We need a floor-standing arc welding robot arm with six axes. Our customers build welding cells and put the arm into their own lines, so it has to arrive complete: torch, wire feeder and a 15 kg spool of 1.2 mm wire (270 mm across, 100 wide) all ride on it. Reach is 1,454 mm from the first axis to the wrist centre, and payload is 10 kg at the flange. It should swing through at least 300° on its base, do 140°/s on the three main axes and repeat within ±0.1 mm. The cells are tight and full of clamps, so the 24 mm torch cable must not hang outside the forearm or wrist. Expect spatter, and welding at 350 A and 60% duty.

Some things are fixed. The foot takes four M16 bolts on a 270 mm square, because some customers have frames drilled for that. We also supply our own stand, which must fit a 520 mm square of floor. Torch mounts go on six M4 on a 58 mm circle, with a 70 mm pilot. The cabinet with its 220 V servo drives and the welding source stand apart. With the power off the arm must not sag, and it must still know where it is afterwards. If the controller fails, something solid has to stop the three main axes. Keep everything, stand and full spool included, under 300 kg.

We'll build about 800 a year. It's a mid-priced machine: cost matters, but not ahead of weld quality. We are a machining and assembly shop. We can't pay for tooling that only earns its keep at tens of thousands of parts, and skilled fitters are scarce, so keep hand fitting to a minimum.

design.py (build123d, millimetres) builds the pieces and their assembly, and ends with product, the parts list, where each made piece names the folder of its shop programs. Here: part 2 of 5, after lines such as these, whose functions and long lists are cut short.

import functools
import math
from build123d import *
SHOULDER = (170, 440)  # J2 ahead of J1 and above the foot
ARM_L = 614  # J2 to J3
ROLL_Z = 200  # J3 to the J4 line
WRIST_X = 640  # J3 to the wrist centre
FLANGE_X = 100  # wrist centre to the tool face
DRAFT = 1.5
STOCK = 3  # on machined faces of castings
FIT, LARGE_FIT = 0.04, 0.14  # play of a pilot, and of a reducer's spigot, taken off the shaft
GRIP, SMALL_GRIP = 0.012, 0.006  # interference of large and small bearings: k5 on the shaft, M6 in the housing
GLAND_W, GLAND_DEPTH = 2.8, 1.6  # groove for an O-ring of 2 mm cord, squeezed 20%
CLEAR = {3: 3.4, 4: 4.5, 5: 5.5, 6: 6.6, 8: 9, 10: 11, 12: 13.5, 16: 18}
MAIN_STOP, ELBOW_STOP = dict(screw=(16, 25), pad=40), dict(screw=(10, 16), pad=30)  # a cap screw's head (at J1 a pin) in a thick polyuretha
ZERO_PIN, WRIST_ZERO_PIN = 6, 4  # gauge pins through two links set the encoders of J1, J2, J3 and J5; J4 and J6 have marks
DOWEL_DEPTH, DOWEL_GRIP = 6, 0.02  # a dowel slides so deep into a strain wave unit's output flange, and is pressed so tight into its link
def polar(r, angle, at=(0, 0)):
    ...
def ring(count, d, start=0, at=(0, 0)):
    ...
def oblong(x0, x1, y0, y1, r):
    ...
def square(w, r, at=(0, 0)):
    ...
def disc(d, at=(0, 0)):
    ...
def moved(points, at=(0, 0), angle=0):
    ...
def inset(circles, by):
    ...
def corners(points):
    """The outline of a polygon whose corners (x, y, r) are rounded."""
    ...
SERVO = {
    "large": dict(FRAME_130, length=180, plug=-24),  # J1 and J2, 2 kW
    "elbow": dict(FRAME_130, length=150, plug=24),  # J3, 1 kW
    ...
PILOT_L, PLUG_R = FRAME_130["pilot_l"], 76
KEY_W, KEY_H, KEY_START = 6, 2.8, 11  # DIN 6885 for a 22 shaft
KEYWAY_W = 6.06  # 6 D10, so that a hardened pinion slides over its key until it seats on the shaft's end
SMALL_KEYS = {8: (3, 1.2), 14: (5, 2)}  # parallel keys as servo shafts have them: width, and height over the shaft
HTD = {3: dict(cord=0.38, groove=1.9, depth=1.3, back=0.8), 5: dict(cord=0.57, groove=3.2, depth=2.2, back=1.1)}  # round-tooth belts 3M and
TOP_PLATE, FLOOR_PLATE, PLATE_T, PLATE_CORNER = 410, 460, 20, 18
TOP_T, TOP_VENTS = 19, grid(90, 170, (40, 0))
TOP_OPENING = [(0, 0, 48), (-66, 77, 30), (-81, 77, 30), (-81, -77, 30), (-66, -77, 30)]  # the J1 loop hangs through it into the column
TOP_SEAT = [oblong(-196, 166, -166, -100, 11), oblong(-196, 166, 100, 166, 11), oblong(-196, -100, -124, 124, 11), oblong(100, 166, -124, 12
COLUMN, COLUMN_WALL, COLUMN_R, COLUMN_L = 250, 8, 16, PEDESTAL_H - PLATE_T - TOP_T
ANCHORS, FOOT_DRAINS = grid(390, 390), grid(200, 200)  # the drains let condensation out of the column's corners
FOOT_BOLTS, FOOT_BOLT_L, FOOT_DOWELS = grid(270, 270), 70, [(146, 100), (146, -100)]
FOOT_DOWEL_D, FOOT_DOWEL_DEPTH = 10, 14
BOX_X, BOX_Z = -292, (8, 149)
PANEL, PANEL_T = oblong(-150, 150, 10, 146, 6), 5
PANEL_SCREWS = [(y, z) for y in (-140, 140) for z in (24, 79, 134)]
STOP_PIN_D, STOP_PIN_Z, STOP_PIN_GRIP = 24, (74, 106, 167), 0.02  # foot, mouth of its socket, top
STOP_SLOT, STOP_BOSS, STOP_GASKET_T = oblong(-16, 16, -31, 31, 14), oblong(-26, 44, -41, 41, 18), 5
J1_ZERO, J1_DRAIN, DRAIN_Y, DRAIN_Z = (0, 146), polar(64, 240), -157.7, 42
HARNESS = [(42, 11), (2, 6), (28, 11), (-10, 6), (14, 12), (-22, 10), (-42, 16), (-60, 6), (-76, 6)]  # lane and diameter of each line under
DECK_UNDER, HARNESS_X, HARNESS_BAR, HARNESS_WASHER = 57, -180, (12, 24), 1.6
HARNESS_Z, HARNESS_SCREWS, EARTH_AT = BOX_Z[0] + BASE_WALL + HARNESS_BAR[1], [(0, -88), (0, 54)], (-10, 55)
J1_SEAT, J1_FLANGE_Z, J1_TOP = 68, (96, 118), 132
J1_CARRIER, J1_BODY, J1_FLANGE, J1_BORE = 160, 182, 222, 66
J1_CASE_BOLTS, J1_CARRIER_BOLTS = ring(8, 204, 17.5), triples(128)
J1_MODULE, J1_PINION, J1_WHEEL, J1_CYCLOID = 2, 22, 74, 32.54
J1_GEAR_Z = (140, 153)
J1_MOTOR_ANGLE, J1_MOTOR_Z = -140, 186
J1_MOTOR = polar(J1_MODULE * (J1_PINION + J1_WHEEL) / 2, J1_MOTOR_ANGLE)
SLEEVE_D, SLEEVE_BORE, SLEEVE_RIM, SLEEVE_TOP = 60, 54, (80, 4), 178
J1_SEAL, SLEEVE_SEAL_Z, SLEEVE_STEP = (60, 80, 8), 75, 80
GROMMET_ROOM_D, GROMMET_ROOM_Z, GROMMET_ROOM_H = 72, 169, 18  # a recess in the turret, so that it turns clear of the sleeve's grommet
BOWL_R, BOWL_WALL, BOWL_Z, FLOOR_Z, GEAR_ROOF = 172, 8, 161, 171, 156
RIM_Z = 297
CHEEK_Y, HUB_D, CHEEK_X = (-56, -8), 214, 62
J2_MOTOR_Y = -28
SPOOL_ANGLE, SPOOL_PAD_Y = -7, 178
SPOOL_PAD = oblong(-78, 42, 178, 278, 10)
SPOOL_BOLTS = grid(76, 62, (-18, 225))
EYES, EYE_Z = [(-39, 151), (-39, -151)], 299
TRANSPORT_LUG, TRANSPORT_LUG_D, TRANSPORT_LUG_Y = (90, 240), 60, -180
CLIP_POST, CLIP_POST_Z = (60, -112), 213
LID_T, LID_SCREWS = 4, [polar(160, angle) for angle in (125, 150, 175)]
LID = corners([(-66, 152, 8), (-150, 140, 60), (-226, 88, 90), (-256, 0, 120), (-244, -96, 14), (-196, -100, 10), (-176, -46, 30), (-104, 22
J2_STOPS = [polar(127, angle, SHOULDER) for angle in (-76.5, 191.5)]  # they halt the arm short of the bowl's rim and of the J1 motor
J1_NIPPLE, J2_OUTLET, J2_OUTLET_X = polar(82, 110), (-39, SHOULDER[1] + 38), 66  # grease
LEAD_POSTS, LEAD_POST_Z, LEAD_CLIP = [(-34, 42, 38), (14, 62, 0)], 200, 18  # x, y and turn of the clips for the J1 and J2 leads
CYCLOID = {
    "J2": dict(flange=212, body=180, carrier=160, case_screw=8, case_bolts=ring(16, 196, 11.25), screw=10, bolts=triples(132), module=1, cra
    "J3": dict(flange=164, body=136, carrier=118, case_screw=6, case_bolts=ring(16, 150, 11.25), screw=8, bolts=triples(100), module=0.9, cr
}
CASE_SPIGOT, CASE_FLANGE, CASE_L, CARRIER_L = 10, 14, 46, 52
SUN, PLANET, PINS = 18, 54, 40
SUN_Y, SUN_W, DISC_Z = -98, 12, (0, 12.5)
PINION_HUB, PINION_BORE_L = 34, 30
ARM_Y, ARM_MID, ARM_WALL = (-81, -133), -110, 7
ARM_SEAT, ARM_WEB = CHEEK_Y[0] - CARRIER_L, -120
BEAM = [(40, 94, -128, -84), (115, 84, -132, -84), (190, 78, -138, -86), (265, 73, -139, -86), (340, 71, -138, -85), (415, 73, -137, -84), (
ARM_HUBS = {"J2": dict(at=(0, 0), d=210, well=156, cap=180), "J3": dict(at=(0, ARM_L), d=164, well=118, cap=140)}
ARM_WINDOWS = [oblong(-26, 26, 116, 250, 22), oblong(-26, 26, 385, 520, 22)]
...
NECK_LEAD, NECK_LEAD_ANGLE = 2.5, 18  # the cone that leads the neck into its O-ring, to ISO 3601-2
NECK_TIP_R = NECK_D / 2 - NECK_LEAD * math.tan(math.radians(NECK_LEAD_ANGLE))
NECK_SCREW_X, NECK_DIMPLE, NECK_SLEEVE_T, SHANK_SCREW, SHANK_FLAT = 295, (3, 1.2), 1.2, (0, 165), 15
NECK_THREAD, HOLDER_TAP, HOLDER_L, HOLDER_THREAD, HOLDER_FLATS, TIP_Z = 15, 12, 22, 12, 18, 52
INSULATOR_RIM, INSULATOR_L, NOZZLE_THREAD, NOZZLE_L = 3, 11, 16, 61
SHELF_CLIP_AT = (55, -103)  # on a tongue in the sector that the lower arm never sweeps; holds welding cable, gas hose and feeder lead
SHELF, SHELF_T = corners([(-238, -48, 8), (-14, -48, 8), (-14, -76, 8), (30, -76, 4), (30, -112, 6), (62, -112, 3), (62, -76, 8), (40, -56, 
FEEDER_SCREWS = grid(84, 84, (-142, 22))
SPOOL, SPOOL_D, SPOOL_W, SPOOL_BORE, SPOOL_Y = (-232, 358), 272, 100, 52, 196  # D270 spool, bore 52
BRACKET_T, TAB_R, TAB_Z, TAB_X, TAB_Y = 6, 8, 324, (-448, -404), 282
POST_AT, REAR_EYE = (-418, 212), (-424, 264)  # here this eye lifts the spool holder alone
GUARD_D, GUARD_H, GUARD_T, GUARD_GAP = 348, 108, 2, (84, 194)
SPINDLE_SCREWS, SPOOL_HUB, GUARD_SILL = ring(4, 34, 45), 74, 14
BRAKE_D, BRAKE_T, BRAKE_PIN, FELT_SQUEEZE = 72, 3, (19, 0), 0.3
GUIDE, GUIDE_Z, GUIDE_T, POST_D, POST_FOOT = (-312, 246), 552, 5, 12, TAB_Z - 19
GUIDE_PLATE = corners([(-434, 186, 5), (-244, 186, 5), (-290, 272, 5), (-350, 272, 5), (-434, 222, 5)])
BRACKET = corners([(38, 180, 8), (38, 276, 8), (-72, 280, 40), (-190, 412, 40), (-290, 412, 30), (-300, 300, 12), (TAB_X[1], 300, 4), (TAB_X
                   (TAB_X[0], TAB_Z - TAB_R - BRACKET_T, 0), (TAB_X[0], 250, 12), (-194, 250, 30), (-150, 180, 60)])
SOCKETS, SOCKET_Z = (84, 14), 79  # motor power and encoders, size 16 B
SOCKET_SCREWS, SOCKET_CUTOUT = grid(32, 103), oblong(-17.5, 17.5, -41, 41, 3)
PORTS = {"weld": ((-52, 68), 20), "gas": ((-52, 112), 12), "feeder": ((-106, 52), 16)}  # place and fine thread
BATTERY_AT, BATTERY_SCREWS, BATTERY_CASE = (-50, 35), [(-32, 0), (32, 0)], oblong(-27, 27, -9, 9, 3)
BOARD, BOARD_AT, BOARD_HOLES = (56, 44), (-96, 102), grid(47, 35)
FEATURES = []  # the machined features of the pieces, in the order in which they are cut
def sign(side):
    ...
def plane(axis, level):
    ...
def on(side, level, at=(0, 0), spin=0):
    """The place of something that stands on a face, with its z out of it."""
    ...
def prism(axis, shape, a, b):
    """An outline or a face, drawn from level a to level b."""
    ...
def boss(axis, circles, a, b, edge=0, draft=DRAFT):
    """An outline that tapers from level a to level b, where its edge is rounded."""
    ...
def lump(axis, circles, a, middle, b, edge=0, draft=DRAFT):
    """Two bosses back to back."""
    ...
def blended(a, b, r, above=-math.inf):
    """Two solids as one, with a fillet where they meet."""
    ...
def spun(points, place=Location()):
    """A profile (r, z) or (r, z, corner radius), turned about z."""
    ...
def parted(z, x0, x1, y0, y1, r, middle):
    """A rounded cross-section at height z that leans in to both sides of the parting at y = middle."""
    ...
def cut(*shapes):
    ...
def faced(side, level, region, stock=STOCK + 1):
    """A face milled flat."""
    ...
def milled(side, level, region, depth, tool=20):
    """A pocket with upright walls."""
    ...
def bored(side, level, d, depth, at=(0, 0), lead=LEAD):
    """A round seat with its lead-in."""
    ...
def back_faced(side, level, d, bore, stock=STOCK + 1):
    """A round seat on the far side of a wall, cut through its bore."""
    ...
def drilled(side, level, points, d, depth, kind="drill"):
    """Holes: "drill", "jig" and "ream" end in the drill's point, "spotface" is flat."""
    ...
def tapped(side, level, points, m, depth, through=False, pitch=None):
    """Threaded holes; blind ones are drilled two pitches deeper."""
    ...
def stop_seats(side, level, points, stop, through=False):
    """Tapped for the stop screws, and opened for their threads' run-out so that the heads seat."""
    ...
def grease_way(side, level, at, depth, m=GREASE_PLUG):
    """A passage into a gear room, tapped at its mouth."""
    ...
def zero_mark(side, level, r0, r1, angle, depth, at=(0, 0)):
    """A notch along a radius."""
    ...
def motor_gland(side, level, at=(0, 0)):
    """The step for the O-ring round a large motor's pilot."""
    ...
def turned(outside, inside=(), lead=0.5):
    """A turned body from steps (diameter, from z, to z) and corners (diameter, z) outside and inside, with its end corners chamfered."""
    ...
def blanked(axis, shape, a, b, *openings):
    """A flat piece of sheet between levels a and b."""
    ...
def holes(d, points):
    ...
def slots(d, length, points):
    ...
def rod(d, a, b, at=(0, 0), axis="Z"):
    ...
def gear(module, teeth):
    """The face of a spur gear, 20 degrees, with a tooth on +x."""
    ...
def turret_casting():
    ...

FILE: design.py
def make_turret():
    motor, reducer = SERVO["large"], CYCLOID["J2"]
    with BuildPart() as turret:
        add(turret_casting())
        faced("-Z", J1_FLANGE_Z[1], [(0, 0, 122), (*J1_MOTOR, 42)])
        bored("-Z", J1_FLANGE_Z[1], J1_BODY, GEAR_ROOF - J1_FLANGE_Z[1])
        bored("-Z", GEAR_ROOF, *J1_SEAL[1:])
        bored("-Z", GEAR_ROOF + J1_SEAL[2], SLEEVE_D + 2, 26, lead=0)
        back_faced("-Z", GROMMET_ROOM_Z, GROMMET_ROOM_D, SLEEVE_D + 2, GROMMET_ROOM_H)
        tapped("-Z", J1_FLANGE_Z[1], J1_CASE_BOLTS, 10, 20)
        drilled("-Z", BOWL_Z, [J1_ZERO], ZERO_PIN, FLOOR_Z - BOWL_Z + 2, "ream")
        milled("+Z", J1_MOTOR_Z + STOCK, moved(corners([(-67, -68, 25), (88, -68, 11), (88, 68, 11), (-67, 68, 25)]), J1_MOTOR, J1_MOTOR_ANGLE), STOCK)
        motor_gland("+Z", J1_MOTOR_Z, J1_MOTOR)
        bored("+Z", J1_MOTOR_Z - GLAND_DEPTH, motor["pilot"], PILOT_L + 1 - GLAND_DEPTH, J1_MOTOR, lead=0.3)
        bored("+Z", J1_MOTOR_Z - PILOT_L - 1, 54, 50, J1_MOTOR, lead=0)
        tapped("+Z", J1_MOTOR_Z, ring(4, motor["circle"], J1_MOTOR_ANGLE + 45, J1_MOTOR), 8, 15)
        drilled("+Z", EYE_Z + 2, EYES, 40, 2, "spotface")
        tapped("+Z", EYE_Z, EYES, 12, 31, through=True)
        tapped("+Z", RIM_Z, LID_SCREWS, 5, 10)
        tapped("+Z", CLIP_POST_Z, [CLIP_POST], 6, 12)
        tapped("+Z", LEAD_POST_Z, [p[:2] for p in LEAD_POSTS], 6, 12)
        tapped("+Z", FLOOR_Z, [J1_NIPPLE], 6, FLOOR_Z - GEAR_ROOF, through=True)
        faced("-Y", CHEEK_Y[0], [(*SHOULDER, 112), (*J2_STOPS[1], 24), (*J2_STOPS[0], 23)])
        faced("-Y", CHEEK_Y[0], oblong(132, 198, 526, 590, 12))
        bored("-Y", CHEEK_Y[0], reducer["body"], CASE_SPIGOT + 1, SHOULDER)
        bored("-Y", CHEEK_Y[0] + CASE_SPIGOT + 1, motor["pilot"], J2_MOTOR_Y - CHEEK_Y[0] - CASE_SPIGOT, SHOULDER, lead=0)
        tapped("-Y", CHEEK_Y[0], moved(reducer["case_bolts"], SHOULDER), 8, 18)
        stop_seats("-Y", CHEEK_Y[0], J2_STOPS[:1], MAIN_STOP)
        stop_seats("-Y", CHEEK_Y[0], J2_STOPS[1:], MAIN_STOP, through=True)
        drilled("-Y", CHEEK_Y[0], [polar(J2_ZERO_R, 90, SHOULDER)], ZERO_PIN, 22, "ream")
        tapped("-Y", TRANSPORT_LUG_Y, [TRANSPORT_LUG], 10, 16)
        milled("+Y", 76, square(134, 11, SHOULDER), 76 - J2_MOTOR_Y)
        motor_gland("+Y", J2_MOTOR_Y, SHOULDER)
        tapped("+Y", J2_MOTOR_Y, ring(4, motor["circle"], 45, SHOULDER), 8, 11)  # blind: the grease lies behind
        grease_way("-X", J2_OUTLET_X, J2_OUTLET, 67)
        with Locations(Rot(0, 0, SPOOL_ANGLE)):
            faced("+Y", SPOOL_PAD_Y, inset(SPOOL_PAD, -2))
            tapped("+Y", SPOOL_PAD_Y, SPOOL_BOLTS, 8, 26, through=True)
    return turret.part


# ================================================================ lower arm
def arm_outside():
    with BuildPart() as body:
        add(Solid.make_loft([parted(z, -half, half, y0, y1, 9, ARM_MID) for z, half, y0, y1 in BEAM]))
        for hub in ARM_HUBS.values():
            add(boss("Y", disc(hub["d"], hub["at"]), ARM_MID, ARM_Y[0], 3) + boss("Y", disc(hub["d"], hub["at"]), ARM_MID, ARM_Y[1] - 2, 10))
        add([boss("Y", lug, -95, ARM_LUG_Y, 2) for lug in ARM_LUGS])
        add([boss("Y", disc(20, p), -130, OUTER_CLIP_Y, 2) for p in OUTER_CLIPS])
        for joint, hub in ARM_HUBS.items():
            cut(boss("Y", disc(CYCLOID[joint]["body"] + 7, hub["at"]), ARM_Y[0] + 1, ARM_SEAT + 4, 3), boss("Y", disc(hub["well"] - 4, hub["at"]), ARM_Y[1] - 3, ARM_WEB - 2, 3))
            cut(*(boss("Y", disc(hub["well"] - 48, hub["at"]), *ends, 2) for ends in ((ARM_SEAT + 5, ARM_SEAT - 1), (ARM_WEB - 3, ARM_WEB + 1))))
    return body.part


def arm_room():
    """The harness runs in here, in at one window and out at the other."""
    with BuildPart() as room:
        add(Solid.make_loft([parted(z, ARM_WALL - half, half - ARM_WALL, y0 + ARM_WALL, y1 - ARM_WALL, 6, ARM_MID) for z, half, y0, y1 in BEAM]))
        add(prism("Y", oblong(-90, 90, 112, ARM_L - 92, 40), -160, -60), mode=Mode.INTERSECT)
        add([boss("Y", window, -115, -175) for window in ARM_WINDOWS])
        cut(*(boss("Y", disc(20, p), -88, INNER_CLIP_Y, 2) for p in INNER_CLIPS))
    return room.part


def cap_screws(hub):
    return ring(4, (hub["well"] + hub["cap"]) / 2, 45)


def make_lower_arm():
    with BuildPart() as arm:
        add(arm_outside())
        cut(arm_room())
        for joint, hub in ARM_HUBS.items():
            reducer, at = CYCLOID[joint], hub["at"]
            bored("+Y", ARM_SEAT + 4, reducer["carrier"], 4, at)
            drilled("+Y", ARM_SEAT, moved(reducer["bolts"], at), CLEAR[reducer["screw"]], 16)
            faced("-Y", ARM_Y[1], disc(hub["d"] - 4, at), 2)
            bored("-Y", ARM_Y[1], hub["well"], ARM_WEB - ARM_Y[1], at, lead=0)
            tapped("-Y", ARM_Y[1], moved(cap_screws(hub), at), 4, 8)
        tapped("-Y", OUTER_CLIP_Y, OUTER_CLIPS, 6, 13, through=True)
        tapped("-Y", INNER_CLIP_Y, INNER_CLIPS, 6, 10)
        tapped("-Y", ARM_WEB + 1, [hub["at"] for hub in ARM_HUBS.values()], 6, ARM_SEAT - ARM_WEB - 2, through=True)
        drilled("+Y", ARM_LUG_Y, ZERO_HOLES, ZERO_PIN, 36, "ream")  # at zero they are in line with the holes in the lugs of turret and elbow
    return arm.part


# ================================================================ elbow
def elbow_outside():
    r, nose, (x0, x1) = BARREL_D / 2, BARREL_NOSE_D / 2, BARREL_X
    with BuildPart() as body:
        barrel = spun([(0, x0), (r, x0, 6), (r, x1 - 35, 80), (nose, x1 + STOCK, 3), (0, x1 + 2 * STOCK)], on("+X", 0, ROLL, 90))
        add(blended(Solid.make_loft([parted(*row, 0) for row in NECK]), barrel, 20))
        add(lump("Y", disc(ELBOW_HUB_D + 2), ELBOW_Y[0] - STOCK, 0, ELBOW_Y[1], 4))
        case = (prism("X", BELT_CASE, 0, 100) & lump("Y", oblong(BELT_CASE_X[0] - 5, BELT_CASE_X[1] + 2, 100, 300, 5), -160, 0, 160, draft=1)).solid()
        add(case.fillet(8, [e for e in case.edges() if (e @ 0.5).X > x0 and abs((e @ 0.5).Y) > 0.1]))
        add([boss("Y", inset(pad, -1), -20, JUNCTION_Y - STOCK, 2, draft=1) for pad in (JUNCTION, SPOUT)])
        add(boss("Y", disc(OUTLET_D + 6, OUTLET), 10, OUTLET_Y + STOCK, 2))
        add(lump("Y", oblong(*FEEDER_PAD, 50, FEEDER_PAD_Z + STOCK, 6), -52, 0, 26, 4))
        add(lump("Y", ZERO_LUG, -30, 0, 5, 3))
        add([boss("Y", [(*p, 14), (0, 0, 28)], -10, ELBOW_Y[0] - STOCK) for p in J3_STOPS])
        add([lump("Y", oblong(*ends, 240, TOP_PAD_Z + STOCK, 5), -44, 0, 44, 3) for ends in TOP_PADS])
    return body.part


def elbow_room():
    """Neck, barrel and belt case are hollow."""
    w, x_case = ELBOW_WALL, J4_PLATE_X - 2
    with BuildPart() as room:
        add(boss("X", inset(BELT_CASE, 6), 0, x_case, 3, draft=0))
        cut(*(prism("X", disc(13, p), -1, 80) for p in BELT_COVER_SCREWS))
        add(spun([(0, 60), (42, 60), (42, 86), (48, 92), (66, 92, 8), (66, 204, 8), (47, 204), (47, 290), (0, 290)], on("+X", 0, ROLL, 90)) - prism("Y", SLING_BOSS, -40, 40))
        add(Solid.make_loft([parted(z, x0 + w + 10, min(x1 - w - 3, 196), y0 + w, y1 - w, r - w, 0) for z, x0, x1, y0, y1, r in NECK[3:]]) - prism("Y", [(0, 0, 88), (*J3_STOPS[0], 18)], -80, 80))
        cut(prism("Y", inset(J3_MOTOR_POCKET, -w), -80, 80))
        add(prism("X", moved(inset(J4_WINDOW, STOCK), J4_MOTOR), 60, 120))
        add(prism("Y", JUNCTION_WINDOW, -20, JUNCTION_Y - 35))
        add(prism("Y", disc(OUTLET_BORE + 6, OUTLET), 20, OUTLET_Y + 30))
    return room.part


def elbow_hub_room():
    return prism("Y", disc(100), ELBOW_Y[0] - 30, ELBOW_Y[1] + 40)


def make_elbow_housing():
    motor, reducer = SERVO["elbow"], CYCLOID["J3"]
    with BuildPart() as elbow:
        add(elbow_outside())
        cut(elbow_room(), elbow_hub_room())
        faced("-Y", ELBOW_Y[0], [(0, 0, 88), (*J3_STOPS[0], 17), (*polar(72, 57), 20), (*J3_STOPS[1], 17)])
        bored("-Y", ELBOW_Y[0], reducer["body"], CASE_SPIGOT + 1)
        bored("-Y", ELBOW_Y[0] + CASE_SPIGOT + 1, motor["pilot"], J3_MOTOR_Y - ELBOW_Y[0] - CASE_SPIGOT, lead=0)
        tapped("-Y", ELBOW_Y[0], reducer["case_bolts"], 6, 18)
        stop_seats("-Y", ELBOW_Y[0], J3_STOPS, ELBOW_STOP)
        drilled("-Y", -30, [(0, -J3_ZERO_R)], ZERO_PIN, 37, "ream")
        faced("-Y", JUNCTION_Y, inset(JUNCTION_FACE, -2))
        tapped("-Y", JUNCTION_Y, JUNCTION_SCREWS, 5, 10)
        tapped("-Y", JUNCTION_Y, COUPLER_SCREWS, 4, 8)
        milled("+Y", 48, J3_MOTOR_POCKET, 48 - J3_MOTOR_Y)
        motor_gland("+Y", J3_MOTOR_Y)
        tapped("+Y", J3_MOTOR_Y, ring(4, motor["circle"], 45), 8, 20)
        faced("+Y", OUTLET_Y, disc(OUTLET_D + 6, OUTLET))
        tapped("+Y", OUTLET_Y, moved(OUTLET_SCREWS, OUTLET), 4, 13)
        faced("+X", BARREL_X[1], disc(BARREL_D, ROLL), 2 * STOCK)
        bored("+X", BARREL_X[1], J4_FLANGE + 1, BARREL_X[1] - J4_SEAT_X, ROLL)
        bored("+X", J4_SEAT_X, J4_BODY, 20, ROLL)
        tapped("+X", J4_SEAT_X, moved(J4_CASE_BOLTS, ROLL), 4, 10)
        zero_mark("+X", BARREL_X[1], BARREL_NOSE_D / 2 - 2, BARREL_D / 2, J4_MARK, J4_MARK_L, ROLL)
        faced("-X", BELT_CASE_X[0], inset(BELT_CASE, -2), 2 * STOCK)
        milled("-X", BELT_CASE_X[0], moved(inset(J4_PLATE, -J4_TAKE_UP), J4_MOTOR), J4_PLATE_X - BELT_CASE_X[0])
        milled("-X", J4_PLATE_X, moved(J4_WINDOW, J4_MOTOR), 15, tool=12)
        bored("-X", J4_PLATE_X - 2, J4_BEARING[1] + FIT / 2, 18, ROLL)  # the cored cone beyond it leads the bearing in
        tapped("-X", BELT_CASE_X[0], BELT_COVER_SCREWS, 4, 10)
        drilled("-X", J3_OUTLET_X - 2, [J3_OUTLET], 14, 2, "spotface")
        grease_way("-X", J3_OUTLET_X, J3_OUTLET, 31)
        milled("+Z", FEEDER_PAD_Z + 5, oblong(-62, 11, -66, 40, 11), 5)
        tapped("+Z", FEEDER_PAD_Z, FEEDER_BOLTS, 8, 17)
        faced("+Z", TOP_PAD_Z, oblong(84, 180, -46, 46, 4))
        tapped("+Z", TOP_PAD_Z, TOP_HOLES, 6, 12)
        tapped("+Z", TOP_PAD_Z, [SLING_HOLE], 12, 24)
        tapped("-X", J4_PLATE_X, moved(J4_SLOTS, J4_MOTOR), 4, 13, through=True)
    return elbow.part


# ================================================================ forearm
def forearm_pocket(way):
    """The dry belt room in one beam."""
    pocket = boss("Y", inset(SIDE, 5), way * (RIM_Y + STOCK), way * (POCKET_Y + 2), 2)
    return pocket.cut(*(boss("Y", disc(12, p), way * POCKET_Y, way * (RIM_Y + 5)) for p in SIDE_SCREWS))


def forearm_outside():
    r, x0 = ROOT_D / 2, ROOT_X - STOCK
    with BuildPart() as body:
        add(spun([(0, x0 - STOCK), (r, x0), (r, ROOT_WALL_X + 1, 30), (74, 330, 150), (75, BRIDGE_X - 4), (0, BRIDGE_X - 4)], on("+X", 0, spin=90)))
        cut(*(boss("Y", SCOOP, 0, y, draft=-DRAFT) for y in (-90, 90)))
        add([boss("Y", inset(SIDE, -1.4), 0, way * (RIM_Y + 2), draft=1) for way in (1, -1)])
        add([boss("Y", BEAM_PAD, 0, RIM_Y - 7, 1, draft=1), boss("Y", NOSE_PAD, 0, RIM_Y - 12, 1, draft=1)])
        cut(forearm_pocket(1), forearm_pocket(-1))
    return body.part


def forearm_room():
    """The gap between the two beams, the torch cable's tunnel, and the two motor chambers with the gallery for their leads."""
    with BuildPart() as room:
        add(prism("Z", oblong(BRIDGE_X, 760, -FORK_Y, FORK_Y, 36), -80, 130))
        add(boss("X", [(0, 0, 50)], 330, ROOT_WALL_X, 5, draft=0) & prism("X", oblong(-60, 60, -60, 42, 0), 250, 340))
        add(boss("X", oblong(-FORK_Y + 1, FORK_Y - 1, -95, 41, 34), 460, 300, 28, draft=0.5))
        add(prism("X", disc(LINER_BORE - 2 * STOCK), ROOT_X - 40, 280))
        add([prism("Y", oblong(x - 23, x + 23, z - 22, z + 22, 4), -POCKET_Y - 2, POCKET_Y + 2) for x, z in (J5_MOTOR, J6_MOTOR)])
        add([prism("Y", oblong(J6_MOTOR[0], J5_MOTOR[0], WRIST_MOTOR_Z + low, WRIST_MOTOR_Z + 22, 0), -half, half) for low, half in ((-22, 46), (8, POCKET_Y + 2))])
        add(rod(GROMMET_D, 30, WRIST_MOTOR_Z, GROMMET_AT))  # the only way into the drives' rooms, shut by a grommet
    return room.part


def make_forearm():
    with BuildPart() as forearm:
        add(forearm_outside())
        cut(forearm_room())
        for side, motor in (("+Y", J6_MOTOR), ("-Y", J5_MOTOR)):
            way = sign(side)
            faced(side, way * RIM_Y, inset(SIDE, -2), 3)
            tapped(side, way * RIM_Y, SIDE_SCREWS, 4, 10)
            milled(side, way * RIM_Y, moved(inset(WRIST_PLATE, -1.5), motor), RIM_Y - POCKET_Y, tool=12)
            tapped(side, way * POCKET_Y, moved(WRIST_SLOTS, motor), 4, 9)
        bored("-Y", -RIM_Y, J5_FLANGE[0] + 1, RIM_Y - POCKET_Y, WRIST, lead=0)
        bored("-Y", -POCKET_Y, J5_BODY, POCKET_Y - FORK_Y + 1, WRIST)
        tapped("-Y", -POCKET_Y, moved(J5_CASE_BOLTS, WRIST), 3, POCKET_Y - FORK_Y, through=True)
        bored("+Y", POCKET_Y + 2, J5_BEARING[1], POCKET_Y + 2 - J5_BEARING_Y + J5_FLOAT, WRIST)
        bored("+Y", J5_BEARING_Y - J5_FLOAT, J5_BEARING[1] - 3, 3, WRIST, lead=0)
        drilled("+Y", POCKET_Y + 2, [SIDE_PLUG], WRIST_ZERO_PIN, 10, "ream")
        faced("-X", ROOT_X, disc(ROOT_D + 2), 2 * STOCK + 1)
        zero_mark("-X", ROOT_X, ROOT_D / 2 - 2, ROOT_D / 2 + 5, J4_MARK, J4_MARK_L)
        bored("-X", ROOT_X, J4_BODY, J4_OUTPUT_X - ROOT_X)
        bored("-X", J4_OUTPUT_X, LINER_D + 0.2, LINER_X[1] - J4_OUTPUT_X)
        bored("-X", LINER_X[1], LINER_BORE, ROOT_WALL_X + 1 - LINER_X[1], lead=0)
        back_faced("-X", ROOT_SEAT_X, ROOT_SEAT_D, LINER_BORE)
        drilled("-X", J4_OUTPUT_X, J4_OUTPUT_BOLTS, CLEAR[5], 13)
        drilled("-X", J4_OUTPUT_X, [J4_DOWEL_AT], J4_DOWEL[0] - DOWEL_GRIP, 7.5, "ream")
    return forearm.part

# ================================================================ wrist
def wrist_outside():
    with BuildPart() as body:
        add(boss("X", HEAD_AS_CAST, HEAD_X[1] + 6, HEAD_X[0] - 2, 9) & lump("Z", oblong(HEAD_X[0] - 1, 99, -99, 99, 3), -80, 0, 80))
        add(boss("X", HEAD_RIB, HEAD_X[1] + 6, HEAD_X[0] + 10, 4))
        for way in (1, -1):
            add(boss("Y", [(0, 0, EAR_R), (52, -34, 8), (52, 34, 8)], way * (EAR_Y[1] + 5), way * EAR_Y[0], 5))
        add(lump("Z", oblong(-99, HEAD_X[1] + 4, -EAR_Y[1] - STOCK, EAR_Y[1] + STOCK, 3), -80, 0, 80), mode=Mode.INTERSECT)
    return body.part


def wrist_room():
    """The cable's bore, and the well for the J5 screws."""
    return rod(FLANGE_BORE - 2 * STOCK, 20, HEAD_X[1], axis="X") + rod(78, GEAR_FLOOR_X + STOCK, HEAD_X[1] + 25, axis="X") + boss("Y", disc(J5_WELL[0]), 0, -EAR_Y[0] - J5_WELL[1], 1)


def make_wrist_housing():
    with BuildPart() as wrist:
        add(wrist_outside())
        cut(wrist_room())
        faced("+X", HEAD_FACE, inset(HEAD_AS_CAST, -7), 5)
        bored("+X", HEAD_FACE, J6_BEARING[1] - GRIP, round(HEAD_FACE - J6_GEAR_X[1], 1))
        bored("+X", J6_GEAR_X[1], 84, J6_GEAR_X[1] - GEAR_FLOOR_X, lead=0)
        bored("+X", GEAR_FLOOR_X, FLANGE_BORE, 12)
        bored("+X", HEAD_FACE, ECCENTRIC_D, round(HEAD_FACE - MITRE_BACK + ECCENTRIC_PLAY, 1), ECCENTRIC_AT, lead=0.3)
        drilled("+X", MITRE_BACK, [ECCENTRIC_AT], ECCENTRIC_D - 1.5, 20, "spotface")
        tapped("+X", HEAD_FACE, HEAD_SCREWS, 4, 10)
        for side in ("+Y", "-Y"):
            faced(side, sign(side) * EAR_Y[1], oblong(-50, 82, -52, 52, 4))
        bored("+Y", EAR_Y[1], TRUNNION_SPIGOT, 16)
        tapped("+Y", EAR_Y[1], TRUNNION_SCREWS, 4, 10)
        drilled("+Y", EAR_Y[1], J5_OUTPUT_BOLTS, J5_ACCESS, EAR_Y[1] - EAR_Y[0] + 1, "spotface")  # cutter, screw and driver pass through the left ear
        drilled("+Y", -EAR_Y[0] - J5_WELL[1], J5_OUTPUT_BOLTS, J5_ACCESS, -EAR_Y[0] - J5_WELL[1] - J5_SCREW_Y, "spotface")
        drilled("+Y", EAR_Y[1], moved([(SIDE_PLUG[0] - WRIST_X, SIDE_PLUG[1])], angle=J5_ZERO), WRIST_ZERO_PIN, 10, "ream")
        bored("-Y", -EAR_Y[1], J5_OUTPUT, EAR_Y[1] + J5_SEAT_Y)
        drilled("-Y", J5_SEAT_Y, J5_OUTPUT_BOLTS, CLEAR[3], 13)
        drilled("-Y", J5_SEAT_Y, [J5_DOWEL_AT], J5_DOWEL[0] - DOWEL_GRIP, 15, "ream")
        drilled("-X", -EAR_R, [(LAYSHAFT_Y, 0)], 14, J6_NIPPLE_X + EAR_R, "spotface")
        grease_way("-X", J6_NIPPLE_X, (LAYSHAFT_Y, 0), 35, 6)  # in at the mitres, through the layshaft's open bearings, and out past the spur pair
        grease_way("-Z", J6_OUTLET_Z, J6_OUTLET, 28)
        tapped("+X", GEAR_FLOOR_X, KEEPERS, 3, 7)
        drilled("+Z", EAR_R, MESH_SCREWS, 5, EAR_R - MESH_TAP_Z[1])
        tapped("+Z", MESH_TAP_Z[1], MESH_SCREWS, MESH_SCREW[0], MESH_TAP_Z[1] - MESH_TAP_Z[0], through=True)
    return wrist.part


# ================================================================ cast covers; each lies on its rim at z = 0
def dish_room(shape, height, screws, edge, wall=4):
    """The inside of a cover, with a boss at each screw."""
    room = boss("Z", inset(shape, wall), -14, height - wall, max(edge - wall, 2))
    return room.cut(*(boss("Z", disc(12 + height / 5.5, p), height, -15) for p in screws))


def dish(shape, height, screws, edge):
    """A cover's outside as cast, and its inside."""
    return boss("Z", shape, -2, height, edge), dish_room(shape, height, screws, edge)


def hollowed(outside, room):
    add(outside)
    cut(room)


def cover_seats(shape, height, screws, m, seat):
    faced("-Z", 0, inset(shape, -2), 3)
    drilled("+Z", height, screws, 2 * m, height - seat, "spotface")
    drilled("+Z", seat, screws, CLEAR[m], seat + 1)


def flipped(points):
    return [(p[0], -p[1], *p[2:]) for p in reversed(points)]


def side_cover_casting(hand):
    return dish(hand(SIDE), SIDE_COVER_H, hand([*SIDE_SCREWS, SIDE_PLUG]), 6)


def side_cover(hand):
    with BuildPart() as cover:
        hollowed(*side_cover_casting(hand))
        cover_seats(hand(SIDE), SIDE_COVER_H, hand(SIDE_SCREWS), 4, COVER_SEAT)
        drilled("+Z", SIDE_COVER_H, hand([SIDE_PLUG]), 14, 2, "spotface")
        tapped("+Z", SIDE_COVER_H - 2, hand([SIDE_PLUG]), 6, SIDE_COVER_H - 2, through=True)
    return cover.part


def make_left_cover():
    return side_cover(flipped)


def make_right_cover():
    return side_cover(list)


def belt_cover_casting():
    return dish(flipped(BELT_CASE), BELT_COVER_H, flipped(BELT_COVER_SCREWS), 10)


def make_belt_cover():
    with BuildPart() as cover:
        hollowed(*belt_cover_casting())
        cover_seats(flipped(BELT_CASE), BELT_COVER_H, flipped(BELT_COVER_SCREWS), 4, COVER_SEAT)
        bored("-Z", BUSH_SEAT - 1.5, BUSH_RIM + 1, 1.5, (0, -ROLL_Z), lead=0)
        bored("-Z", BUSH_SEAT, BUSH_D, 3.5, (0, -ROLL_Z), lead=0.3)
    return cover.part


def junction_cover_casting():
    throat = oblong(SPOUT_X - THROAT[0] / 2, SPOUT_X + THROAT[0] / 2, SPOUT_Z - 16, 165, 6)
    outside, room = dish(JUNCTION, JUNCTION_H, JUNCTION_SCREWS, 18)
    return outside + boss("Z", SPOUT, -2, SPOUT_H, 4), room + boss("Z", throat, -13, THROAT[1], 4)


def make_junction_cover():
    with BuildPart() as cover:
        hollowed(*junction_cover_casting())
        cover_seats(JUNCTION_FACE, JUNCTION_H, JUNCTION_SCREWS, 5, JUNCTION_SEAT)
        milled("-Z", 0, GRIP_SEAT, GRIP_H, tool=10)
    return cover.part


# ================================================================ pedestal
def pedestal_plate(size):
    half, c = size / 2, PLATE_CORNER
    return [p for turn in range(0, 360, 90) for p in moved([(half, half - c, 0), (half - c, half, 0)], angle=turn)]


def make_pedestal_top():
    with BuildPart() as plate:
        blanked("Z", pedestal_plate(TOP_PLATE), -TOP_T, PLATE_T - TOP_T, TOP_OPENING)
        drilled("+Z", PLATE_T - TOP_T, TOP_VENTS, 7, PLATE_T + 1, "jig")
        for strip in TOP_SEAT:
            milled("+Z", PLATE_T - TOP_T, strip, PLATE_T - TOP_T)
        tapped("+Z", 0, FOOT_BOLTS, 16, TOP_T, through=True)
        drilled("+Z", 0, FOOT_DOWELS, FOOT_DOWEL_D, 13, "ream")
    return plate.part


def make_pedestal_foot():
    with BuildPart() as plate:
        blanked("Z", pedestal_plate(FLOOR_PLATE), 0, PLATE_T, *holes(22, ANCHORS))
        drilled("+Z", PLATE_T, FOOT_DRAINS, 7, PLATE_T + 1, "jig")
        drilled("+Z", PLATE_T, FOOT_BOLTS, CLEAR[16], PLATE_T + 1, "jig")  # for frames drilled to the arm's own foot
    return plate.part


def make_pedestal_column():
    with BuildPart() as column:
        with BuildSketch():
            RectangleRounded(COLUMN, COLUMN, COLUMN_R)
            RectangleRounded(COLUMN - 2 * COLUMN_WALL, COLUMN - 2 * COLUMN_WALL, COLUMN_R - COLUMN_WALL, mode=Mode.SUBTRACT)
        extrude(amount=COLUMN_L)
    return column.part


# ================================================================ sheet metal
def make_connector_panel():
    face = BOX_X - PANEL_T
    with BuildPart() as panel:
        blanked("X", PANEL, face, BOX_X, *holes(CLEAR[5], PANEL_SCREWS), *(moved(SOCKET_CUTOUT, (y, SOCKET_Z)) for y in SOCKETS), moved(inset(BATTERY_CASE, -0.5), BATTERY_AT))
        tapped("-X", face, [p for y in SOCKETS for p in moved(SOCKET_SCREWS, (y, SOCKET_Z))], 4, PANEL_T, through=True)
        tapped("-X", face, moved(BOARD_HOLES, BOARD_AT) + moved(BATTERY_SCREWS, BATTERY_AT), 3, PANEL_T, through=True)
        for at, thread in PORTS.values():
            tapped("-X", face, [at], thread, PANEL_T, through=True, pitch=1)
    return panel.part


def make_turret_lid():
    with BuildPart() as lid:
        blanked("Z", LID, 0, LID_T, *holes(CLEAR[5], LID_SCREWS))
    return lid.part


def hub_cap(hub):
    with BuildPart() as cap:
        blanked("Z", disc(hub["cap"]), 0, CAP_T, *holes(CLEAR[4], cap_screws(hub)))
    return cap.part


def make_shoulder_cap():
    return hub_cap(ARM_HUBS["J2"])


def make_elbow_cap():
    return hub_cap(ARM_HUBS["J3"])


def motor_screws(motor):
    return ring(4, motor["circle"], 45)


def motor_plate(shape, motor, slot_places):
    """The slots let the motor slide to tension its belt."""
    with BuildPart() as plate:
        blanked("Z", shape, 0, MOTOR_PLATE_T, disc(motor["pilot"] + 0.3), *holes(CLEAR[motor["screw"]], motor_screws(motor)), *slots(CLEAR[4], 3, slot_places))
    return plate.part


def make_j4_motor_plate():
    return motor_plate(J4_PLATE, SERVO["roll"], J4_SLOTS)


def make_wrist_motor_plate():
    return motor_plate(WRIST_PLATE, SERVO["bend"], WRIST_SLOTS)


def make_feeder_shelf():
    with BuildPart() as shelf:
        blanked("Z", SHELF, 0, SHELF_T, *holes(CLEAR[8], FEEDER_BOLTS), *holes(CLEAR[6], FEEDER_SCREWS))
        tapped("+Z", SHELF_T, [WRIST_CLIP_AT, SHELF_CLIP_AT], 6, SHELF_T, through=True)
    return shelf.part


def make_spool_bracket():
    y0, y1 = SPOOL_PAD_Y, SPOOL_PAD_Y + BRACKET_T
    centre = (y1 + TAB_R, TAB_Z - BRACKET_T - TAB_R)
    with BuildPart() as bracket:
        blanked("Y", BRACKET, y0, y1, *holes(CLEAR[8], SPOOL_BOLTS + moved(SPINDLE_SCREWS, SPOOL)))
        with BuildSketch(plane("X", TAB_X[0])):
            with BuildLine():
                inner, outer = CenterArc(centre, TAB_R, 90, 90), CenterArc(centre, TAB_R + BRACKET_T, 90, 90)
                Line(inner @ 1, outer @ 1)
                Polyline(outer @ 0, (TAB_Y, TAB_Z), (TAB_Y, TAB_Z - BRACKET_T), inner @ 0)
            make_face()
        extrude(amount=TAB_X[1] - TAB_X[0], dir=(1, 0, 0))
        tapped("+Z", TAB_Z, [POST_AT, REAR_EYE], POST_D, BRACKET_T, through=True)
    return bracket.part


def make_guide_plate():
    with BuildPart() as plate:
        blanked("Z", GUIDE_PLATE, 0, GUIDE_T, disc(CLEAR[6], POST_AT), disc(CLEAR[12], GUIDE))
    return plate.part


def make_brake_plate():
    with BuildPart() as plate:  # pinned to the spindle, so that the spool can't unwind its nut
        blanked("Z", disc(BRAKE_D), 0, BRAKE_T, disc(25), disc(4.6, BRAKE_PIN))
    return plate.part


def make_stop_gasket():
    with BuildPart() as gasket:  # keeps spatter out of the stop pin's slot
        blanked("Z", inset(STOP_SLOT, -0.4), -STOP_GASKET_T, 0, disc(STOP_PIN_D - 0.5))
    return gasket.part


def make_harness_clamp():
    (thick, high), (y0, y1) = HARNESS_BAR, (y for _, y in HARNESS_SCREWS)
    notches = [c for y, d in sorted(HARNESS) for c in ((y - d / 2, 0, 0), (y, 0, 0.2 - d / 2), (y + d / 2, 0, 0))]
    with BuildPart() as bar:  # two of them squeeze each line by 0.4, and keep the twist of J1 from the sockets
        blanked("X", [(y0 - 8, 0, 0), *notches, (y1 + 8, 0, 0), (y1 + 6, high - 2, 2), (y0 - 6, high - 2, 2)], -thick / 2, thick / 2)
        drilled("+Z", high, HARNESS_SCREWS, CLEAR[6], high + 1, "jig")
    return bar.part


# ================================================================ pinions, shafts and other turned pieces
def pinion(end, module, teeth, width, stem):
    """Keyed on a motor shaft, whose flange lies at z = 0, and drawn onto it by one screw."""
    motor = SERVO["large"]
    floor = -motor["shaft_l"]
    mouth, shoulder, tip = floor + PINION_BORE_L, max(floor - 6, end + width), module * (teeth + 2)
    with BuildPart() as part:
        neck = [(stem, end + width, shoulder), (20, shoulder)] if stem else []  # the cone lets the hob run out
        turned([(tip, end, end + width), *neck, (PINION_HUB, floor + 1 if stem else shoulder, mouth)], [(CLEAR[6], end, floor), (motor["shaft"], floor, mouth)])
        cut(rod(tip + 2, end, end + width) - prism("Z", gear(module, teeth), end, end + width))
        cut(prism("Z", oblong(0, motor["shaft"] / 2 + KEY_H, -KEYWAY_W / 2, KEYWAY_W / 2, 0), floor + KEY_START, mouth))
        drilled("+X", PINION_HUB / 2, [(0, floor + KEY_START)], 7, 9)  # the keyway runs out here
    return part.part


def make_j1_pinion():
    return pinion(J1_GEAR_Z[0] - J1_MOTOR_Z, J1_MODULE, J1_PINION, J1_GEAR_Z[1] - J1_GEAR_Z[0], 0)


def make_j2_pinion():
    return pinion(SUN_Y - J2_MOTOR_Y, CYCLOID["J2"]["module"], SUN, SUN_W, 15)


def make_j3_pinion():
    return pinion(SUN_Y - J3_MOTOR_Y, CYCLOID["J3"]["module"], SUN, SUN_W, 12)


def make_stop_pin():
    foot, _, top = STOP_PIN_Z
    with BuildPart() as pin:  # plain, so that it bends without a notch; tapped for a puller
        turned([(STOP_PIN_D + STOP_PIN_GRIP, foot, top)], lead=1)
        tapped("+Z", top, [(0, 0)], 10, 12)
    return pin.part


def make_cable_sleeve():
    low, land, groove = J1_SEAT - SLEEVE_RIM[1], J1_BORE - LARGE_FIT, (SLEEVE_SEAL_Z - GLAND_W / 2, SLEEVE_SEAL_Z + GLAND_W / 2)
    with BuildPart() as sleeve:
        turned([(SLEEVE_RIM[0] - 0.1, low, J1_SEAT), (land, J1_SEAT, groove[0]), (J1_BORE - 2 * GLAND_DEPTH, *groove), (land, groove[1], SLEEVE_STEP), (SLEEVE_D, SLEEVE_STEP, SLEEVE_TOP)],
               [(SLEEVE_BORE, low, SLEEVE_TOP)], 1)
    return sleeve.part


def make_drive_tube():
    seat, flange = J4_PLATE_X + J4_BEARING[2], J4_INPUT_X - TUBE_FLANGE[1]
    with BuildPart() as tube:
        turned([(J4_BEARING[0] - 2 * FIT, TUBE_X, J4_PLATE_X - 2), (J4_BEARING[0] + GRIP, J4_PLATE_X, seat), (74, seat, flange), (TUBE_FLANGE[0], flange, J4_INPUT_X), (64 - FIT, J4_INPUT_X, J4_INPUT_X + 2)],
               [(TUBE_BORE, TUBE_X, J4_INPUT_X + 2)])
        drilled("+Z", J4_INPUT_X, J4_INPUT_BOLTS, CLEAR[4], TUBE_FLANGE[1] + 1)
        tapped("-Z", TUBE_X, J4_PULLEY_SCREWS, 3, 9)
    return tube.part


def pitch_radius(pitch, teeth):
    return pitch * teeth / math.tau


def pulley_grooves(pitch, teeth, a, b):
    form = HTD[pitch]
    r, half = pitch_radius(pitch, teeth) - form["cord"], form["groove"] / 2
    return [prism("Z", moved([(r - form["depth"] + half, 0, half), (r + 2, 0, half)], angle=360 * k / teeth), a, b) for k in range(teeth)]


def make_j4_pulley():
    (x0, x1), pitch, teeth = J4_PULLEY_X, J4_BELT["pitch"], J4_BELT["large"]
    floor = TUBE_X - 0.2  # short of the tube, so that the screws clamp the bearing's inner ring
    with BuildPart() as pulley:
        turned([(round(2 * (pitch_radius(pitch, teeth) - HTD[pitch]["cord"]), 2), x0, x1), (76, x1, J4_PLATE_X)],
               [(TUBE_BORE, x0, floor), (J4_BEARING[0], floor, J4_PLATE_X - 4), (J4_BEARING[0] + 1, J4_PLATE_X - 2.5, J4_PLATE_X)])
        cut(*pulley_grooves(pitch, teeth, x0, x1))
        drilled("-Z", x0, J4_PULLEY_SCREWS, CLEAR[3], TUBE_X - x0 + 1)
    return pulley.part


def make_bore_liner():
    with BuildPart() as liner:  # keeps the cables off the fast drive tube
        with BuildSketch(Plane.XY.offset(LINER_X[0])):
            Circle(LINER_D / 2)
            Circle(LINER_BORE / 2, mode=Mode.SUBTRACT)
        extrude(amount=LINER_X[1] - LINER_X[0])
    return liner.part


def make_liner_bush():
    x0, seat, end = BELT_CASE_X[0] - BELT_COVER_H - 2.5, BELT_CASE_X[0] - BUSH_SEAT, LINER_X[0] - 0.5
    with BuildPart() as bush:  # carries the liner's free end in the belt cover, and covers its edge
        turned([(BUSH_D - 0.2, x0, seat), (BUSH_RIM, seat, end + 11)], [(LINER_BORE, x0, end), (LINER_D + 0.4, end, end + 11)], 1)
    return bush.part


def make_cable_outlet():
    with BuildPart() as outlet:
        turned([(OUTLET_D, 0, 4), (OUTLET_BORE + 5, 4, 22)], [(OUTLET_BORE, 0, 22)], 0.8)
        drilled("+Z", 4, OUTLET_SCREWS, CLEAR[4], 5)
    return outlet.part


def make_trunnion():
    y0, y1, y2, y3 = TRUNNION_Y
    seat, shoulder = BEARING_608[1] - SMALL_GRIP, (MITRE_BEARING_Y + BEARING_608[2], y3 - BEARING_608[2])
    with BuildPart() as trunnion:  # carries the wrist in the left beam, and the J6 input shaft, whose outer bearing lies inside its pulley
        turned([(TRUNNION_SPIGOT - FIT, y0, EAR_Y[1]), (J5_BEARING[0] + GRIP, EAR_Y[1], y1), (54, y1, y2), (TRUNNION_SPIGOT, y2, y3)],
               [(seat, y0, shoulder[0]), (MITRE_SEAL[1], shoulder[0], MITRE_SEAL_Y), (13, MITRE_SEAL_Y, shoulder[1]), (seat, shoulder[1], y3)])
        drilled("+Z", y2, TRUNNION_SCREWS, 8, y2 - y1, "spotface")
        drilled("+Z", y1, TRUNNION_SCREWS, CLEAR[4], 12)
    return trunnion.part


def shaft_flat(d, z):
    """The flat that a pulley's set screw bears on."""
    return prism("X", oblong(-d, d, z - 3, z + 3, 0), d / 2 - 0.5, d)


def small_key(d, a, b, play=0):
    """The key of a pulley's shaft, across from its flat; with play, the keyway."""
    width, high = SMALL_KEYS[d]
    return prism("Z", oblong(-d / 2 - high - 10 * play, width - high - d / 2, -(width + play) / 2, (width + play) / 2, 0), a, b)


def make_mitre_shaft():
    (width, high), flat = SMALL_KEYS[8], BELT_Y + J6_PULLEY_SCREW
    with BuildPart() as shaft:
        turned([(MITRE_SHAFT_D, LAYSHAFT_Y + MITRE_SHAFT_END, BELT_Y + 7)])
        milled("+X", 4.2, oblong(-9, 9, flat - 3, flat + 3, 2.6), 0.7, tool=5)
        drilled("+X", 4.2, [(0, LAYSHAFT_Y + MITRE_PIN)], 2, 9.5)
        milled("-X", -4.2, oblong(-width / 2, width / 2, MITRE_KEY_Y[0] - 1.1, MITRE_KEY_Y[1] + 4, 1.05), width - high + 0.2, tool=2)
    return shaft.part


def make_layshaft():
    x0, x1, tip = J6_GEAR_X[0] - 1, J6_GEAR_X[1] - 1, J6_MODULE * (J6_PINION + 2)
    with BuildPart() as shaft:
        turned([(LAYSHAFT_D, MITRE_SHAFT_END, GEAR_FLOOR_X), (11, GEAR_FLOOR_X, x0), (tip, x0, x1)])
        cut(rod(tip + 2, x0, x1) - prism("Z", gear(J6_MODULE, J6_PINION), x0, x1))
        drilled("+X", 4.2, [(0, MITRE_PIN)], 2, 9.5)
    return shaft.part


def make_layshaft_spacer():
    length = GEAR_FLOOR_X - MITRE_BACK - 2 * BEARING_608[2]
    with BuildPart() as spacer:
        turned([(11.5, 0, length)], [(8.2, 0, length)], 0.3)
    return spacer.part


def make_layshaft_sleeve():
    _, seat, width = BEARING_608
    with BuildPart() as sleeve:  # set and locked from outside once the flange is in; two keepers take the mitre's thrust
        turned([(ECCENTRIC_D - FIT, MITRE_BACK, GEAR_FLOOR_X)], [(16, MITRE_BACK, GEAR_FLOOR_X)], 0.3)
        for side, level in (("+Z", GEAR_FLOOR_X), ("-Z", MITRE_BACK)):
            bored(side, level, seat - SMALL_GRIP, width, (0, -ECCENTRIC), lead=0.3)
        milled("+Y", ECCENTRIC_D / 2, oblong(-16, 16, MESH_SCREW_X - 4, MESH_SCREW_X + 4, 3.1), ECCENTRIC_D / 2 - ECCENTRIC_FLAT, tool=6)
    return sleeve.part


def make_j6_gear():
    (x0, x1), tip = J6_GEAR_X, J6_MODULE * (J6_WHEEL + 2)
    with BuildPart() as wheel:
        turned([(tip, x0, x1), (J6_BEARING[0] - FIT, x1, FLANGE_BACK - 0.2)], [(FLANGE_BORE, x0, FLANGE_BACK - 0.2)])  # short of the flange, so that the screws clamp the bearing
        cut(rod(tip + 2, x0, x1) - prism("Z", gear(J6_MODULE, J6_WHEEL), x0, x1))
        drilled("-Z", x0, J6_GEAR_SCREWS, CLEAR[3], 14)
    return wheel.part


def make_tool_flange():
    back, recess = FLANGE_BACK, FLANGE_BACK + FLANGE_LINER_RIM[1] - 0.2
    with BuildPart() as flange:
        turned([(J6_BEARING[0], back, HEAD_X[1]), (FLANGE_D - FIT, HEAD_X[1], FLANGE_X)], [(FLANGE_LINER_RIM[0] + 0.2, back, recess), (FLANGE_BORE, recess, FLANGE_X)])
        tapped("+Z", FLANGE_X, TOOL_SCREWS, 4, 10)
        drilled("+Z", FLANGE_X, [TOOL_DOWEL], 4, 7, "ream")
        tapped("-Z", back, J6_GEAR_SCREWS, 3, 9)
        drilled("+Y", FLANGE_D / 2, [(0, FLANGE_X - 12)], 2, 1, "jig")  # zero mark
    return flange.part


def make_flange_liner():
    d, rim, groove = FLANGE_BORE - 0.2, (FLANGE_BACK - 0.2, FLANGE_BACK - 0.2 + FLANGE_LINER_RIM[1]), (LINER_SEAL_X - 1.1, LINER_SEAL_X + 1.1)
    with BuildPart() as liner:  # shuts the J6 gears and their grease off from the torch cable
        turned([(d, HEAD_X[0], groove[0]), (FLANGE_BORE - 2.5, *groove), (d, groove[1], rim[0]), (FLANGE_LINER_RIM[0], *rim), (d, rim[1], FLANGE_X)], [(FLANGE_LINER_BORE, HEAD_X[0], FLANGE_X)], 1)
    return liner.part


def make_head_plate():
    x0, x1 = HEAD_X[1], HEAD_X[1] + HEAD_PLATE_T
    with BuildPart() as plate:  # clamps the J6 bearing and holds its seal
        blanked("Z", HEAD, x0, x1, disc(J6_SEAL[1] - 3))
        bored("+Z", x1, *J6_SEAL[1:])
        zero_mark("+Z", x1, J6_SEAL[1] / 2 + 2, 55, 90, 0.5)
        drilled("+Z", x1, HEAD_SCREWS, 8, 4.5, "spotface")
        drilled("+Z", x1 - 4.5, HEAD_SCREWS, CLEAR[4], 4)
    return plate.part


# ================================================================ torch; z runs along J6
def make_torch_adapter():
    x0, x1 = ADAPTER_X
    with BuildPart() as adapter:
        add(prism("Z", ADAPTER, x0, x1))
        bored("-Z", x0, FLANGE_D, FLANGE_X - x0)
        bored("-Z", FLANGE_X, 42, x1 - FLANGE_X + 0.5)
        drilled("-Z", FLANGE_X, TOOL_SCREWS, CLEAR[4], 12.5)
        drilled("-Z", FLANGE_X, [TOOL_DOWEL], 4.1, 7)
        drilled("-Z", x0, STAY_SCREWS, CLEAR[5], 14.5)
    return adapter.part


def make_torch_stay():
    width, back, front = STAY
    with BuildPart() as stay:
        add(prism("Z", oblong(-width / 2, width / 2, back, front, 0), ADAPTER_X[1], CLAMP_X[1]))
        tapped("-Z", ADAPTER_X[1], STAY_SCREWS, 5, 13)
        drilled("-Y", back, CLAMP_SCREWS, 10, 5, "spotface")
        drilled("-Y", back + 5, CLAMP_SCREWS, CLEAR[5], 7.5)
    return stay.part

def make_torch_clamp():
    with BuildPart() as clamp:
        add(prism("Z", CLAMP, *CLAMP_X))
        bored("+Z", CLAMP_X[1], CLAMP_BORE, CLAMP_X[1] - CLAMP_X[0] + 0.5)
        tapped("-Y", STAY[2], CLAMP_SCREWS, 5, 12)
        drilled("-Y", STAY[2], [TORCH_PIN_AT], TORCH_PIN[0], 19.5, "ream")
        drilled("+X", 25, [PINCH], 10, 10, "spotface")
        drilled("+X", 15, [PINCH], CLEAR[5], 14.5)
        tapped("+X", 0, [PINCH], 5, 17)
        milled("+Y", 30, oblong(-1.6, 1.6, CLAMP_X[0] - 4, CLAMP_X[1] + 4, 1.55), 15, tool=3)  # the slit
    return clamp.part


def make_torch_bush():
    x0, x1 = TORCH_BUSH_X
    with BuildPart() as bush:  # keeps the welding current out of the robot's bearings
        turned([(TORCH_BUSH_RIM, x0, CLAMP_X[0]), (CLAMP_BORE - FIT, CLAMP_X[0], x1)], [(TORCH_D - 3 * FIT, x0, x1)], 0.3)
        drilled("-Y", -CLAMP_BORE / 2, [TORCH_PIN_AT], TORCH_PIN[0] + 0.2, 3, "jig")
    return bush.part


def swan_neck(d, bore, start, end):
    """A tube along the neck, from start on its first straight to end on its second."""
    with BuildPart() as tube:
        with BuildLine(Plane.YZ) as path:
            straight = Line((0, start), (0, NECK_STRAIGHT))
            bend = JernArc(straight @ 1, straight % 1, NECK_R, NECK_BEND)
            Line(bend @ 1, bend @ 1 + (bend % 1) * end)
        with BuildSketch(Plane.XY.offset(start)):
            Circle(d / 2)
            Circle(bore / 2, mode=Mode.SUBTRACT)
        sweep(path=path.wire())
    return tube.part


def make_torch_neck():
    tube = swan_neck(NECK_D, NECK_D - 2 * NECK_WALL, 0, NECK_END)
    with BuildPart() as neck:  # plugs into the torch body, where the point of a screw in its dimple clocks and holds it
        add(tube)
        cut(spun([(NECK_TIP_R, 0), (NECK_D, 0), (NECK_D - NECK_TIP_R, 2 * NECK_LEAD)]))
        drilled("+Y", NECK_D / 2, [(0, NECK_SCREW_X - NECK_X)], *NECK_DIMPLE, "jig")
    return neck.part


def make_current_block():
    (x0, x1), half, back = BLOCK_X, BLOCK[1][0], BLOCK[0][1]
    with BuildPart() as block:  # one screw clamps it on the neck, and the current strap's lug on it
        add(prism("Z", BLOCK, x0, x1))
        bored("+Z", x1, NECK_D, x1 - x0 + 0.5)
        drilled("+X", half, [BLOCK_PINCH], CLEAR[6], half)
        tapped("+X", 0, [BLOCK_PINCH], 6, half, through=True)
        milled("-Y", back, oblong(-1.6, 1.6, x0 - 4, x1 + 4, 1.55), 13, tool=3)  # the slit
    return block.part


def make_gas_diffuser():
    """Tightened until its floor seats on the neck's faced end: that face carries the current, holds the gas and fixes the tool point."""
    with BuildPart() as diffuser:  # M16 x 1 on the neck, M12 x 1 for the nozzle's insulator, M6 for the contact tip
        turned([(20, 0, HOLDER_L), (10.4, HOLDER_L, HOLDER_L + 2.5), (HOLDER_THREAD, HOLDER_L + 2.5, HOLDER_L + INSULATOR_L), (10, HOLDER_L + INSULATOR_L, TIP_Z)],
               [(NECK_D, 0, HOLDER_TAP), (NECK_D + 0.3, HOLDER_TAP, NECK_THREAD), (5, NECK_THREAD, TIP_Z - 10), (6, TIP_Z - 10, TIP_Z)], 0.3)
        drilled("+X", 5, [(0, TIP_Z - 14)], 2.5, 11)  # gas holes
        for side in ("+X", "-X"):  # spanner flats
            milled(side, sign(side) * 10, oblong(-12, 12, NECK_THREAD + 1, HOLDER_L + 2, 3.1), 10 - HOLDER_FLATS / 2, tool=6)
    return diffuser.part


def make_gas_nozzle():
    outer = [(9, 0), (9.5, 0.5), (9.5, NOZZLE_L - 38), (9.2, NOZZLE_L - 37), (9.2, NOZZLE_L - 26), (8.9, NOZZLE_L - 25), (7.8, NOZZLE_L)]
    inner = [(8.3, 0), (NOZZLE_THREAD / 2, 0.3), (NOZZLE_THREAD / 2, 10), (7.5, 10), (7.5, 18), (6.5, 18), (6.5, NOZZLE_L - 0.3), (6.8, NOZZLE_L)]
    FEATURES.append(dict(kind="turn", outer=outer, inner=inner))
    with BuildPart() as nozzle:
        add(spun(outer + inner[::-1]))
    return nozzle.part


# ================================================================ spool holder
def make_spool_spindle():
    y0, hub = SPOOL_PAD_Y + BRACKET_T + GUARD_T, SPOOL_Y + SPOOL_HUB
    with BuildPart() as spindle:  # acetal: it insulates the wire from the turret
        turned([(78, y0, SPOOL_Y), (SPOOL_BORE - 0.4, SPOOL_Y, hub), (20, hub, hub + 5), (24, hub + 5, hub + 26)], lead=1)
        tapped("-Z", y0, SPINDLE_SCREWS, 8, 25)
        drilled("+Z", hub, [BRAKE_PIN], 4, 11, "jig")
    return spindle.part


def make_spool_nut():
    with BuildPart() as nut:
        turned([(74, 0, 6), (48, 6, 20)], [(24, 0, 20)], 1)
    return nut.part


def guard_form(wall, beyond=0):
    """The inside of the guard, or with a wall its outside."""
    r, lean = GUARD_D / 2 - GUARD_T + wall, math.tan(math.radians(3))
    return spun([(0, GUARD_T - wall), (r - lean * (GUARD_H - GUARD_T + wall), GUARD_T - wall, 8 + wall), (r + lean * beyond, GUARD_H + beyond), (0, GUARD_H + beyond)])
